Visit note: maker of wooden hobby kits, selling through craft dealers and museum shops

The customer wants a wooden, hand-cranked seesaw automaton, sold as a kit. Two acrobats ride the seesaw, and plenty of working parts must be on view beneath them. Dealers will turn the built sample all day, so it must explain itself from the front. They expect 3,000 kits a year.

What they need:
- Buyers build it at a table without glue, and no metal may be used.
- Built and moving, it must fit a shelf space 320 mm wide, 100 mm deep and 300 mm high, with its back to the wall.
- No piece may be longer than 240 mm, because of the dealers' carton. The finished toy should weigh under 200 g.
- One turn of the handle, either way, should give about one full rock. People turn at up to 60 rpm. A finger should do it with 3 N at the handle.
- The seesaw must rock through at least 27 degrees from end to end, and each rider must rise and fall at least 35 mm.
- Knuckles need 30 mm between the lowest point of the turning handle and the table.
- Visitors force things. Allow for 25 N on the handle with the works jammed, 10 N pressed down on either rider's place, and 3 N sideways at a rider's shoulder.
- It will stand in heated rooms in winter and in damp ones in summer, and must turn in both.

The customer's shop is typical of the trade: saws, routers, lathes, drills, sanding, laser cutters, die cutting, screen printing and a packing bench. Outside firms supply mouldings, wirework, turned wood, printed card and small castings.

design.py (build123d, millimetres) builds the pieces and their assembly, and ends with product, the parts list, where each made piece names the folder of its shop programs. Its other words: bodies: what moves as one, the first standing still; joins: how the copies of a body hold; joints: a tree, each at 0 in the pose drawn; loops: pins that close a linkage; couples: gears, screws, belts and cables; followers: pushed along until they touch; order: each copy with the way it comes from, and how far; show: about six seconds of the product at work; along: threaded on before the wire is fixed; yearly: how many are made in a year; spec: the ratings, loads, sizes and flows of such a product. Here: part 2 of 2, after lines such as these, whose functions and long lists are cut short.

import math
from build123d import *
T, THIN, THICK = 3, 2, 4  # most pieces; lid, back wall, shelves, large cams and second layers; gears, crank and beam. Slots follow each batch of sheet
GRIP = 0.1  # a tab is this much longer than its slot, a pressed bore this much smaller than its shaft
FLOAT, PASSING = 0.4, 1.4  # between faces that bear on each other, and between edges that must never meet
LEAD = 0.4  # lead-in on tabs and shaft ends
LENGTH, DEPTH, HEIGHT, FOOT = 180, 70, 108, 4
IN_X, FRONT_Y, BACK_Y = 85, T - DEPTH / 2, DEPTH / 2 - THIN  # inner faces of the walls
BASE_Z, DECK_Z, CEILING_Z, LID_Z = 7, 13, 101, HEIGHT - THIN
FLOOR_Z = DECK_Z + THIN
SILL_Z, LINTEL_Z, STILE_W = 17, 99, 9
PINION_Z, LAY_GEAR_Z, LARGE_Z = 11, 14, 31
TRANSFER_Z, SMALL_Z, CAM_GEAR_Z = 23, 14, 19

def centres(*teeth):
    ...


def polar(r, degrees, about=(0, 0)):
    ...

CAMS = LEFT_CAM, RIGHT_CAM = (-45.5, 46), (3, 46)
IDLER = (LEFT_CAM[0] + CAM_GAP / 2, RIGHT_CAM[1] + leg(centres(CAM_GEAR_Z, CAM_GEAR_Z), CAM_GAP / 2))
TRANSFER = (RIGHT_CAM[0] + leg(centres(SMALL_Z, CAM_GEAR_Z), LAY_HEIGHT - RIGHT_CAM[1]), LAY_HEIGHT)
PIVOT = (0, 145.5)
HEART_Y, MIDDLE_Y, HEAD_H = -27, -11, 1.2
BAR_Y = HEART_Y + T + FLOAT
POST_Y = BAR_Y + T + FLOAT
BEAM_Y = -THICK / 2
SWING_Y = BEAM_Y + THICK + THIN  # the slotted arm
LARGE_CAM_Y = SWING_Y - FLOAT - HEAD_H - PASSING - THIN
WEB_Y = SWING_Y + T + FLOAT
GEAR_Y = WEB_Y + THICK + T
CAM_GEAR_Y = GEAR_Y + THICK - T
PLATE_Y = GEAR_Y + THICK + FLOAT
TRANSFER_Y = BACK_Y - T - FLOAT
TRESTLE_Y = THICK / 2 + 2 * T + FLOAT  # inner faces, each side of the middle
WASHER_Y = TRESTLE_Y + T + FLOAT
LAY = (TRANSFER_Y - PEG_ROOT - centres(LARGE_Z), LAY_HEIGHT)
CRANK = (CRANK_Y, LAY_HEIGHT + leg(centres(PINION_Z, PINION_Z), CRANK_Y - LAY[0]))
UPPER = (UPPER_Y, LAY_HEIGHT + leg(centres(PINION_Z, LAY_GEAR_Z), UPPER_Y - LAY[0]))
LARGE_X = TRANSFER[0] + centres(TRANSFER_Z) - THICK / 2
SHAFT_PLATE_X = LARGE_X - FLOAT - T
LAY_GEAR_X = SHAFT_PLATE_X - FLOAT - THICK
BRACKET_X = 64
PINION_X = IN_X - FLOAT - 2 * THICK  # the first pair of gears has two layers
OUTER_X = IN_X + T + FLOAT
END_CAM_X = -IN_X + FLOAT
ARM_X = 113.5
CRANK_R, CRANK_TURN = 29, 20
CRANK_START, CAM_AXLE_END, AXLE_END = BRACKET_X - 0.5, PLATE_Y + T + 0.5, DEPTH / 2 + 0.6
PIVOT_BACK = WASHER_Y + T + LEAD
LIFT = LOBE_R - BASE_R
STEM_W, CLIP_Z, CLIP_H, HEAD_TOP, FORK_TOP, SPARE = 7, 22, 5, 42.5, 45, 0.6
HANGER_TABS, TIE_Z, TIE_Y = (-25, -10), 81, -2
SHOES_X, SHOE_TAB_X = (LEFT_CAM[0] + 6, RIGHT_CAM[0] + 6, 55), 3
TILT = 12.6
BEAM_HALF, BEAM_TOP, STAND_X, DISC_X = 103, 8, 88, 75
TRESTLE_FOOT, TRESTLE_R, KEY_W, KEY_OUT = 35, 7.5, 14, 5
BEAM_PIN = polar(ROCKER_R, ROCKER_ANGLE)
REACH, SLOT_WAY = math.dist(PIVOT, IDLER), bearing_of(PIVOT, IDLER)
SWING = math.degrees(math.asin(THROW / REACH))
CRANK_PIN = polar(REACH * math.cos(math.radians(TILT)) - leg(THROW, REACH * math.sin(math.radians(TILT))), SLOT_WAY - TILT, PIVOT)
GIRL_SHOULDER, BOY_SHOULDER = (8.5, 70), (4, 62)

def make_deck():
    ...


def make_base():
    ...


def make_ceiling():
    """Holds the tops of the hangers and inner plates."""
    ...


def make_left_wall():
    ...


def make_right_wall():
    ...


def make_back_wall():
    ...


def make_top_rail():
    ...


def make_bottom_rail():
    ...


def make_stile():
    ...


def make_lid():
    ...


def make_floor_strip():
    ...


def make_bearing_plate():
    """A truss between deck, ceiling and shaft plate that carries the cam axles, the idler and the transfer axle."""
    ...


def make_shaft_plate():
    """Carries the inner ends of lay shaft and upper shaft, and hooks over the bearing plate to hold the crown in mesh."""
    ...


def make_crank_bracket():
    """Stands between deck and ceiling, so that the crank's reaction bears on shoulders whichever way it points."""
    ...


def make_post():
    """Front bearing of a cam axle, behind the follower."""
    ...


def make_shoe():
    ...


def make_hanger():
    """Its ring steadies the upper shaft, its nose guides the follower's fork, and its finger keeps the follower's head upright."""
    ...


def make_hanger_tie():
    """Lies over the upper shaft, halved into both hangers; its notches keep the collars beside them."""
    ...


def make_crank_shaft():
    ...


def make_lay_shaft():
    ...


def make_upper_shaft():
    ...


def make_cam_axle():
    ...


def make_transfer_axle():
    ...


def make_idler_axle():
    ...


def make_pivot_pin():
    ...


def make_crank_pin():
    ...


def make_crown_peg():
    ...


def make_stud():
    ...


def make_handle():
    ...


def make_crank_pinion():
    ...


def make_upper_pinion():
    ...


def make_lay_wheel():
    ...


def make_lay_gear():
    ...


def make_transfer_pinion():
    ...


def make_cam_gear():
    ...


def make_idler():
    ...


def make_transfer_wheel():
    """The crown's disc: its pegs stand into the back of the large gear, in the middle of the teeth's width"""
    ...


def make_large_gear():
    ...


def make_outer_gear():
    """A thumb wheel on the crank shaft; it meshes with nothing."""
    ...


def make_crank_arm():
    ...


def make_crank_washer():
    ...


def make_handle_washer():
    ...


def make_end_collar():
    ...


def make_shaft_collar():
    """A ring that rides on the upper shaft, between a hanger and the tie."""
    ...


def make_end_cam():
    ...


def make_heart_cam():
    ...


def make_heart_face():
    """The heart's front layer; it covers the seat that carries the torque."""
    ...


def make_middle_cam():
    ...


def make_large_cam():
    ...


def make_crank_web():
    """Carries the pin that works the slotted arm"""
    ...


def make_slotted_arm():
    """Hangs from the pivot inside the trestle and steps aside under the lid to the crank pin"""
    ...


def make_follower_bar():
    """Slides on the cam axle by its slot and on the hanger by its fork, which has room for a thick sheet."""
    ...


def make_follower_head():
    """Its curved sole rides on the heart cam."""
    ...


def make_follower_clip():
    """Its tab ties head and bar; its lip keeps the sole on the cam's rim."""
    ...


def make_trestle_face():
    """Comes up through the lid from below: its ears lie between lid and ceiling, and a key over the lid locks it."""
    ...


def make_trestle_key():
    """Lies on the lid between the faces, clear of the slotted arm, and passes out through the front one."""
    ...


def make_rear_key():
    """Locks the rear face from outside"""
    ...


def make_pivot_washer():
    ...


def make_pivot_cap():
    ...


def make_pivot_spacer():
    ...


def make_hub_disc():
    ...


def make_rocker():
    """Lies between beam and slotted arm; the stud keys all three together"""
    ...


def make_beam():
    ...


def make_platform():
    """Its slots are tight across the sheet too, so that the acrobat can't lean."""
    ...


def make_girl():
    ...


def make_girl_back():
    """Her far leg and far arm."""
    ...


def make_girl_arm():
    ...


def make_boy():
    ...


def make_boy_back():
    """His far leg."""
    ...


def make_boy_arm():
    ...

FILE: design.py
def make_peg():
    """A square peg through the three layers of a shoulder."""
    with BuildPart() as peg:
        with BuildSketch():
            Rectangle(T + GRIP, 2 * T + THIN, align=(Align.CENTER, Align.MIN))
            chamfer(vertices().group_by(Axis.Y)[-1], LEAD)
        extrude(amount=T)
    return peg.part


# Places
def facing(y, at=(0, 0), turn=0, thickness=T):
    """A piece that faces the front, with its front face at y and its origin at (x, z)."""
    return Pos(at[0], y + thickness, at[1]) * Rot(90, 0, 0) * Rot(0, 0, turn)


def across(x, at=(0, 0), turn=0):
    """A piece across the box, with its left face at x and its origin at (y, z)."""
    return Pos(x, *at) * Plane.YZ.location * Rot(0, 0, turn)


if __name__ == "__main__":
    seesaw = Pos(PIVOT[0], 0, PIVOT[1]) * Rot(0, TILT, 0)
    girl, boy = (seesaw * Pos(x, 0, BEAM_TOP) for x in (-STAND_X, STAND_X))
    near, middle, far = BEAM_Y - 2 * T, BEAM_Y - T, BEAM_Y
    stile, shoe, post, hanger, collar = make_stile(), make_shoe(), make_post(), make_hanger(), make_shaft_collar()
    axle, heart, middle_cam, large_cam, cam_gear = make_cam_axle(), make_heart_cam(), make_middle_cam(), make_large_cam(), make_cam_gear()
    heart_face, bar, head, clip = make_heart_face(), make_follower_bar(), make_follower_head(), make_follower_clip()
    crank_pinion, lay_wheel, crown_peg = make_crank_pinion(), make_lay_wheel(), make_crown_peg()
    crank_washer, trestle, pivot_washer, platform, peg = make_crank_washer(), make_trestle_face(), make_pivot_washer(), make_platform(), make_peg()
    handle_at = polar(CRANK_R, CRANK_TURN - 90, CRANK)
    assembly = Compound(children=[
        Pos(0, 0, DECK_Z) * make_deck(),  # Deck-1
        Pos(0, 0, BASE_Z) * make_base(),  # Base-1
        Pos(0, 0, CEILING_Z) * make_ceiling(),  # Ceiling-1
        across(-IN_X - T) * make_left_wall(),  # Left wall-1
        across(IN_X) * make_right_wall(),  # Right wall-1
        facing(BACK_Y, thickness=THIN) * make_back_wall(),  # Back wall-1
        facing(-DEPTH / 2) * make_top_rail(),  # Top rail-1
        facing(-DEPTH / 2) * make_bottom_rail(),  # Bottom rail-1
        facing(-DEPTH / 2, (0, SILL_Z + LINTEL_Z), 180) * stile,  # Stile-1
        facing(-DEPTH / 2) * stile,  # Stile-2
        Pos(0, 0, LID_Z) * make_lid(),  # Lid-1
        Pos(0, 0, FLOOR_Z) * make_floor_strip(),  # Floor strip-1
        facing(PLATE_Y) * make_bearing_plate(),  # Bearing plate-1
        across(SHAFT_PLATE_X) * make_shaft_plate(),  # Shaft plate-1
        across(BRACKET_X) * make_crank_bracket(),  # Crank bracket-1
        *[facing(POST_Y, at) * post for at in CAMS],  # Post
        *[facing(HEART_Y, (x, FLOOR_Z)) * shoe for x in SHOES_X],  # Shoe
        *[across(x - T / 2) * hanger for x, _ in CAMS],  # Hanger
        Pos(0, 0, TIE_Z) * make_hanger_tie(),  # Hanger tie-1
        across(CRANK_START, CRANK, CRANK_TURN) * make_crank_shaft(),  # Crank shaft-1
        *[across(x, CRANK, CRANK_TURN) * crank_pinion for x in (PINION_X, PINION_X + THICK)],  # Crank pinion
        across(OUTER_X, CRANK, CRANK_TURN) * make_outer_gear(),  # Outer gear-1
        across(ARM_X, CRANK, CRANK_TURN) * make_crank_arm(),  # Crank arm-1
        *[across(x, CRANK, CRANK_TURN) * crank_washer for x in (ARM_X - T, ARM_X + THICK)],  # Crank washer
        across(ARM_X - T, handle_at) * make_handle(),  # Handle-1
        across(ARM_X - T, handle_at) * make_handle_washer(),  # Handle washer-1
        across(LAY_GEAR_X, LAY) * make_lay_shaft(),  # Lay shaft-1
        *[across(x, LAY) * lay_wheel for x in (PINION_X, PINION_X + THICK)],  # Lay wheel
        across(LARGE_X, LAY) * make_large_gear(),  # Large gear-1
        across(LAY_GEAR_X, LAY) * make_lay_gear(),  # Lay gear-1
        across(-IN_X - T, UPPER) * make_upper_shaft(),  # Upper shaft-1
        across(LAY_GEAR_X, UPPER) * make_upper_pinion(),  # Upper pinion-1
        across(END_CAM_X, UPPER) * make_end_cam(),  # End cam-1
        across(END_CAM_X + T, UPPER) * make_end_collar(),  # End collar-1
        *[across(x + T / 2 + FLOAT, UPPER) * collar for x, _ in CAMS],  # Shaft collar
        facing(AXLE_END, TRANSFER, thickness=0) * make_transfer_axle(),  # Transfer axle-1
        facing(TRANSFER_Y, TRANSFER) * make_transfer_wheel(),  # Transfer wheel-1
        *[facing(TRANSFER_Y, polar(centres(TRANSFER_Z), k * 360 / TRANSFER_Z, TRANSFER), thickness=0) * crown_peg for k in range(TRANSFER_Z)],  # Crown peg
        facing(GEAR_Y, TRANSFER, thickness=THICK) * make_transfer_pinion(),  # Transfer pinion-1
        facing(AXLE_END, IDLER, thickness=0) * make_idler_axle(),  # Idler axle-1
        facing(GEAR_Y, IDLER, thickness=THICK) * make_idler(),  # Idler-1
        facing(WEB_Y + THICK, IDLER) * crank_washer,  # Crank washer-3
        facing(WEB_Y, IDLER, thickness=THICK) * make_crank_web(),  # Crank web-1
        facing(WEB_Y, CRANK_PIN, thickness=THICK) * make_crank_pin(),  # Crank pin-1
        *[facing(CAM_AXLE_END, at, thickness=0) * axle for at in CAMS],  # Cam axle
        *[facing(HEART_Y, at) * heart for at in CAMS],  # Heart cam
        *[facing(HEART_Y - THIN, at, thickness=THIN) * heart_face for at in CAMS],  # Heart face
        *[facing(MIDDLE_Y, at) * middle_cam for at in CAMS],  # Middle cam
        *[facing(LARGE_CAM_Y, at, thickness=THIN) * large_cam for at in CAMS],  # Large cam
        facing(CAM_GEAR_Y, LEFT_CAM, thickness=0) * Rot(0, 180, 0) * cam_gear,  # Cam gear-1
        facing(CAM_GEAR_Y, RIGHT_CAM) * cam_gear,  # Cam gear-2
        *[facing(BAR_Y, at) * bar for at in CAMS],  # Follower bar
        *[facing(BAR_Y - T, at) * head for at in CAMS],  # Follower head
        *[across(x - T / 2, (BAR_Y - T, z)) * clip for x, z in CAMS],  # Follower clip
        *[facing(y, (PIVOT[0], HEIGHT)) * trestle for y in (-TRESTLE_Y - T, TRESTLE_Y)],  # Trestle face
        Pos(PIVOT[0], 0, HEIGHT) * make_trestle_key(),  # Trestle key-1
        Pos(PIVOT[0], 0, HEIGHT) * make_rear_key(),  # Rear key-1
        seesaw * facing(PIVOT_BACK, thickness=0) * make_pivot_pin(),  # Pivot pin-1
        *[seesaw * facing(y) * pivot_washer for y in (-WASHER_Y - T, WASHER_Y)],  # Pivot washer
        seesaw * facing(-WASHER_Y - T - THIN, thickness=THIN) * make_pivot_cap(),  # Pivot cap-1
        seesaw * facing(near) * make_pivot_spacer(),  # Pivot spacer-1
        seesaw * facing(middle) * make_hub_disc(),  # Hub disc-1
        seesaw * facing(BEAM_Y, thickness=THICK) * make_beam(),  # Beam-1
        seesaw * facing(BEAM_Y + THICK, thickness=THIN) * make_rocker(),  # Rocker-1
        seesaw * facing(SWING_Y) * make_slotted_arm(),  # Slotted arm-1
        seesaw * Pos(BEAM_PIN[0], BEAM_Y, BEAM_PIN[1]) * Rot(-90, 0, 0) * make_stud(),  # Stud-1
        *[stand * Pos(0, 0, -T) * platform for stand in (girl, boy)],  # Platform
        girl * facing(middle) * make_girl(),  # Girl-1
        girl * facing(far, thickness=THIN) * make_girl_back(),  # Girl back-1
        girl * facing(near) * make_girl_arm(),  # Girl arm-1
        boy * facing(middle) * make_boy(),  # Boy-1
        boy * facing(far, thickness=THIN) * make_boy_back(),  # Boy back-1
        boy * facing(near) * make_boy_arm(),  # Boy arm-1
        *[stand * Pos(x, near, z - T / 2) * peg for stand, (x, z) in ((girl, GIRL_SHOULDER), (boy, BOY_SHOULDER))],  # Peg
    ])

PLYWOOD_PIECES = (
    "Deck", "Base", "Ceiling", "Left wall", "Right wall", "Back wall", "Top rail", "Bottom rail", "Stile", "Lid", "Floor strip", "Bearing plate",
    "Shaft plate", "Crank bracket", "Post", "Shoe", "Hanger", "Hanger tie", "Crank pinion", "Upper pinion", "Outer gear", "Crank arm",
    "Crank washer", "Handle washer", "Lay wheel", "Large gear", "Lay gear", "End cam", "End collar", "Shaft collar", "Transfer wheel",
    "Transfer pinion", "Idler", "Heart cam", "Heart face", "Middle cam", "Large cam", "Cam gear", "Crank web", "Slotted arm", "Follower bar",
    "Follower head", "Follower clip", "Trestle face", "Trestle key", "Rear key", "Pivot washer", "Pivot cap", "Pivot spacer", "Hub disc", "Beam",
    "Rocker", "Platform", "Girl", "Girl back", "Girl arm", "Boy", "Boy back", "Boy arm", "Peg")
SHAFT_PIECES = ("Crank shaft", "Handle", "Lay shaft", "Upper shaft", "Stud")
AXLE_PIECES = ("Transfer axle", "Idler axle", "Cam axle", "Pivot pin", "Crank pin", "Crown peg")


def folder(name):
    return name.lower().replace(" ", "_")


def pressed(holder, *copies):
    return [[copy, holder, "press"] for copy in copies]


def put(copy, way, travel=12):
    return {"put": [copy], "from": way, "travel": travel}


def first(copy):
    return {"put": [copy]}


def hinge(name, moves, at, axis, on="frame"):
    return {"name": name, "type": "hinge", "on": on, "moves": moves, "at": at, "axis": axis}


X, Y, Z = [1, 0, 0], [0, 1, 0], [0, 0, 1]
FROM_LEFT, FROM_RIGHT, FROM_FRONT, FROM_BACK, FROM_BELOW, FROM_ABOVE = [-1, 0, 0], X, [0, -1, 0], Y, [0, 0, -1], Z
HAND = 25  # N: fingers bearing on the crank with the works jammed
BEAM_UP = [math.sin(math.radians(TILT)), 0, math.cos(math.radians(TILT))]
SLOT_ALONG = [math.cos(math.radians(SLOT_WAY - TILT)), 0, math.sin(math.radians(SLOT_WAY - TILT))]


def stack(n):
    return [f"{name}-{n}" for name in ("Cam axle", "Heart cam", "Heart face", "Middle cam", "Large cam", "Cam gear")]


def follower(n):
    return [f"Follower {name}-{n}" for name in ("bar", "head", "clip")]


def stack_steps(n):
    return [
        first(f"Cam axle-{n}"), put(f"Large cam-{n}", FROM_BACK, 26), put(f"Cam gear-{n}", FROM_BACK),
        put(f"Middle cam-{n}", FROM_FRONT, 24), put(f"Post-{n}", FROM_FRONT, 15), put(f"Follower bar-{n}", FROM_FRONT),
        put(f"Heart cam-{n}", FROM_FRONT), put(f"Heart face-{n}", FROM_FRONT), put(f"Follower head-{n}", FROM_FRONT), put(f"Follower clip-{n}", FROM_FRONT)]


def figure_steps(pin, body, back, arm):
    return [first(body), put(pin, FROM_FRONT), put(arm, FROM_FRONT), put(back, FROM_BACK)]


CRANK_COPIES = ["Crank shaft-1", "Crank pinion-1", "Crank pinion-2", "Outer gear-1", "Crank arm-1", "Crank washer-1", "Crank washer-2"]
LAY_COPIES = ["Lay shaft-1", "Lay wheel-1", "Lay wheel-2", "Large gear-1", "Lay gear-1"]
UPPER_COPIES = ["Upper shaft-1", "Upper pinion-1", "End cam-1", "End collar-1"]
TRANSFER_COPIES = ["Transfer axle-1", "Transfer wheel-1", "Transfer pinion-1"]
CROWN_PEGS = [f"Crown peg-{k + 1}" for k in range(TRANSFER_Z)]
IDLER_COPIES = ["Idler axle-1", "Idler-1", "Crank washer-3", "Crank web-1"]
PIVOT_COPIES = ["Pivot pin-1", "Pivot washer-1", "Pivot washer-2", "Pivot cap-1", "Pivot spacer-1", "Hub disc-1", "Beam-1", "Rocker-1", "Slotted arm-1"]
GIRL_COPIES = ["Peg-1", "Girl-1", "Girl back-1", "Girl arm-1"]
BOY_COPIES = ["Peg-2", "Boy-1", "Boy back-1", "Boy arm-1"]

product = {
    "name": "Circus seesaw automaton kit",
    "yearly": 3000,
    "pieces": {
        **{name: {"folder": folder(name), "material": "plywood", "finish": "maple"} for name in PLYWOOD_PIECES},  # bare basswood ply
        **{name: {"folder": folder(name), "material": "beech", "finish": "teak"} for name in SHAFT_PIECES},  # beech with dark wax
        **{name: {"folder": folder(name), "material": "beech", "finish": "beech"} for name in AXLE_PIECES},
    },
    "bodies": {
        "frame": ["Deck-1"],
        "crank": [*CRANK_COPIES, "Handle-1", "Handle washer-1"],
        "lay shaft": LAY_COPIES,
        "upper shaft": UPPER_COPIES,
        "transfer axle": [*TRANSFER_COPIES, *CROWN_PEGS],
        "right cams": stack(2),
        "idler": [*IDLER_COPIES, "Crank pin-1"],
        "left cams": stack(1),
        "left follower": follower(1),
        "right follower": follower(2),
        "seesaw": [*PIVOT_COPIES, "Stud-1", "Platform-1", "Platform-2", *GIRL_COPIES, *BOY_COPIES],
    },
    # The open fingers (lid to top rail and back wall, back wall to end walls) are tight too, on two sides only
    "joins": [
        *pressed("Deck-1", "Left wall-1", "Right wall-1", "Back wall-1", "Bottom rail-1", "Bearing plate-1", "Shaft plate-1", "Crank bracket-1",
                 "Post-1", "Post-2", "Shoe-1", "Shoe-2", "Shoe-3"),
        *pressed("Base-1", "Left wall-1", "Right wall-1", "Bottom rail-1"),
        *pressed("Ceiling-1", "Left wall-1", "Right wall-1", "Back wall-1", "Top rail-1", "Bearing plate-1", "Shaft plate-1", "Crank bracket-1",
                 "Hanger-1", "Hanger-2"),
        *pressed("Left wall-1", "Stile-1", "Lid-1"), *pressed("Right wall-1", "Stile-2", "Lid-1"), *pressed("Back wall-1", "Crank bracket-1"),
        *pressed("Bearing plate-1", "Floor strip-1"), *pressed("Hanger tie-1", "Hanger-1", "Hanger-2"),
        *pressed("Lid-1", "Trestle face-1", "Trestle face-2"), *pressed("Ceiling-1", "Trestle face-1", "Trestle face-2"),
        *pressed("Trestle face-1", "Trestle key-1"), *pressed("Trestle face-2", "Rear key-1"),
        *[join for copies in (CRANK_COPIES, LAY_COPIES, UPPER_COPIES, TRANSFER_COPIES, IDLER_COPIES, PIVOT_COPIES, stack(1), stack(2))
          for join in pressed(*copies)],
        *pressed("Handle-1", "Crank arm-1", "Handle washer-1"), *pressed("Transfer wheel-1", *CROWN_PEGS), *pressed("Crank web-1", "Crank pin-1"),
        *pressed("Follower clip-1", "Follower bar-1", "Follower head-1"), *pressed("Follower clip-2", "Follower bar-2", "Follower head-2"),
        *pressed("Stud-1", "Slotted arm-1", "Rocker-1", "Beam-1"),
        *pressed("Platform-1", "Beam-1", "Girl-1", "Girl back-1"), *pressed("Platform-2", "Beam-1", "Boy-1", "Boy back-1"),
        *pressed(*GIRL_COPIES), *pressed(*BOY_COPIES),
    ],
    "joints": [
        hinge("crank", "crank", [IN_X, *CRANK], [-1, 0, 0]),
        hinge("lay shaft", "lay shaft", [LARGE_X, *LAY], X),
        hinge("upper shaft", "upper shaft", [0, *UPPER], X),
        hinge("transfer axle", "transfer axle", [TRANSFER[0], PLATE_Y, TRANSFER[1]], Y),
        hinge("right cams", "right cams", [RIGHT_CAM[0], 0, RIGHT_CAM[1]], Y),
        hinge("idler", "idler", [IDLER[0], PLATE_Y, IDLER[1]], Y),
        hinge("left cams", "left cams", [LEFT_CAM[0], 0, LEFT_CAM[1]], Y),
        {**hinge("seesaw", "seesaw", [PIVOT[0], 0, PIVOT[1]], Y), "range": [-SWING - TILT, SWING - TILT]},  # the crank pin sets it; there are no stops
        *[{"name": name, "type": "slide", "on": "frame", "moves": name, "at": [x, BAR_Y + T / 2, z], "axis": Z, "range": [-SPARE, LIFT + SPARE]}
          for name, (x, z) in zip(("left follower", "right follower"), CAMS)],
    ],
    "loops": [{"between": ["seesaw", "idler"], "type": "slot", "at": [CRANK_PIN[0], SWING_Y + T / 2, CRANK_PIN[1]], "axis": Y, "along": SLOT_ALONG}],
    "couples": [
        {"follows": "lay shaft", "drive": "crank", "ratio": 1, "between": ["Lay wheel-1", "Crank pinion-1"]},
        {"follows": "upper shaft", "drive": "lay shaft", "ratio": -LAY_GEAR_Z / PINION_Z, "between": ["Upper pinion-1", "Lay gear-1"]},
        {"follows": "transfer axle", "drive": "lay shaft", "ratio": -LARGE_Z / TRANSFER_Z, "between": ["Crown peg-1", "Large gear-1"]},  # each peg in turn
        {"follows": "right cams", "drive": "transfer axle", "ratio": -SMALL_Z / CAM_GEAR_Z, "between": ["Cam gear-2", "Transfer pinion-1"]},
        {"follows": "idler", "drive": "right cams", "ratio": -1, "between": ["Idler-1", "Cam gear-2"]},
        {"follows": "left cams", "drive": "idler", "ratio": -1, "between": ["Cam gear-1", "Idler-1"]},
    ],
    "followers": [  # held on the hearts by their own weight
        {"joint": "left follower", "between": ["Follower head-1", "Heart cam-1"], "toward": -1},
        {"joint": "right follower", "between": ["Follower head-2", "Heart cam-2"], "toward": -1},
    ],
    "order": [
        first("Deck-1"), put("Floor strip-1", FROM_ABOVE),
        {"group": "cam unit", "steps": [
            first("Bearing plate-1"), put("Transfer axle-1", FROM_BACK), put("Transfer pinion-1", FROM_FRONT), put("Idler axle-1", FROM_BACK, 18),
            *[put(copy, FROM_FRONT, 15) for copy in IDLER_COPIES[1:]],
            {"group": "left stack", "steps": stack_steps(1)}, put("@left stack", FROM_FRONT, 25),
            {"group": "right stack", "steps": stack_steps(2)}, put("@right stack", FROM_FRONT, 25),
            put("Slotted arm-1", FROM_ABOVE, 50), put("Crank pin-1", FROM_FRONT)]},
        put("@cam unit", FROM_ABOVE, 20),
        {"group": "shaft unit", "steps": [
            first("Shaft plate-1"),
            {"group": "lay shaft", "steps": [
                first("Lay shaft-1"), put("Large gear-1", FROM_RIGHT, 35), put("Lay wheel-1", FROM_RIGHT, 15), put("Lay wheel-2", FROM_RIGHT)]},
            put("@lay shaft", FROM_RIGHT), put("Lay gear-1", FROM_LEFT),
            {"group": "upper shaft", "steps": [
                first("Upper shaft-1"), put("Shaft collar-2", FROM_RIGHT, 55), put("Upper pinion-1", FROM_RIGHT), put("Hanger-2", FROM_LEFT, 100),
                put("Shaft collar-1", FROM_LEFT, 55), put("Hanger-1", FROM_LEFT, 50), put("Hanger tie-1", FROM_BACK, 20),
                put("End collar-1", FROM_LEFT), put("End cam-1", FROM_LEFT)]},
            put("@upper shaft", FROM_LEFT)]},
        put("@shaft unit", FROM_ABOVE, 145), put("Crank bracket-1", FROM_ABOVE, 95),
        {"put": ["Shoe-1", "Shoe-2", "Shoe-3"], "path": [[0, 0, T + 0.5], [0, -20, 0]]},
        {"group": "crown", "steps": [first("Transfer wheel-1"), {"put": CROWN_PEGS, "from": FROM_FRONT, "travel": 6}]}, put("@crown", FROM_BACK),
        put("Ceiling-1", FROM_ABOVE, 60),
        put("Left wall-1", FROM_LEFT),
        {"put": ["Base-1"], "path": [[T + 0.5, 0, 0], [0, 0, -20]]},
        {"group": "crank wall", "steps": [
            first("Crank shaft-1"), put("Outer gear-1", FROM_RIGHT, 38), put("Right wall-1", FROM_LEFT, 30), put("Crank pinion-2", FROM_LEFT, 25),
            put("Crank pinion-1", FROM_LEFT, 25)]},
        put("@crank wall", FROM_RIGHT, 30),
        put("Back wall-1", FROM_BACK), put("Bottom rail-1", FROM_FRONT), put("Top rail-1", FROM_FRONT),
        {"put": ["Stile-1", "Stile-2"], "from": FROM_FRONT, "travel": 12},
        put("Crank washer-1", FROM_RIGHT, 15),
        {"group": "crank arm", "steps": [first("Handle-1"), put("Crank arm-1", FROM_LEFT), put("Handle washer-1", FROM_LEFT)]},
        put("@crank arm", FROM_RIGHT, 15), put("Crank washer-2", FROM_RIGHT),
        {"group": "lid", "steps": [
            first("Lid-1"), put("Trestle face-1", FROM_BELOW, 50), {"put": ["Trestle key-1"], "path": [[0, T + KEY_OUT + 1, 0], [0, 0, 10]]},
            put("Trestle face-2", FROM_BELOW, 50), put("Rear key-1", FROM_BACK)]},
        {"put": ["@lid"], "path": [[0, 0, 15], [2, 0, 0], [0, 0, 45]]},
        {"group": "beam", "steps": [first("Beam-1"), {"put": ["Platform-1", "Platform-2"], "from": BEAM_UP, "travel": 12}]},
        put("Rocker-1", FROM_ABOVE, 25), put("@beam", FROM_ABOVE, 25), put("Stud-1", FROM_BACK),
        put("Hub disc-1", FROM_ABOVE, 25), put("Pivot spacer-1", FROM_ABOVE, 25),
        # Pushed home from the back, the pin takes the hub up to the front face, and so sets both running gaps
        {"group": "pivot", "steps": [first("Pivot pin-1"), put("Pivot washer-2", FROM_BACK)]}, put("@pivot", FROM_BACK, 35),
        put("Pivot washer-1", FROM_FRONT), put("Pivot cap-1", FROM_FRONT),
        {"group": "girl", "steps": figure_steps(*GIRL_COPIES)}, put("@girl", BEAM_UP),
        {"group": "boy", "steps": figure_steps(*BOY_COPIES)}, put("@boy", BEAM_UP),
    ],
    "show": [{"move": {"crank": 1080}, "seconds": 6, "steady": True}],
    "spec": {
        "grams": 150,
        "size": [239, 74, 260],
        "loads": [{"on": "Handle-1", "newtons": HAND, "way": [0, -1, 0]}, {"joint": "crank", "newtons": HAND},
                  {"on": "Platform-2", "newtons": 10, "way": [0, 0, -1]}],
        "work": [{"drive": "crank", "by": "finger", "out": "seesaw", "travel": 27, "newtons": 3}],
    },
}
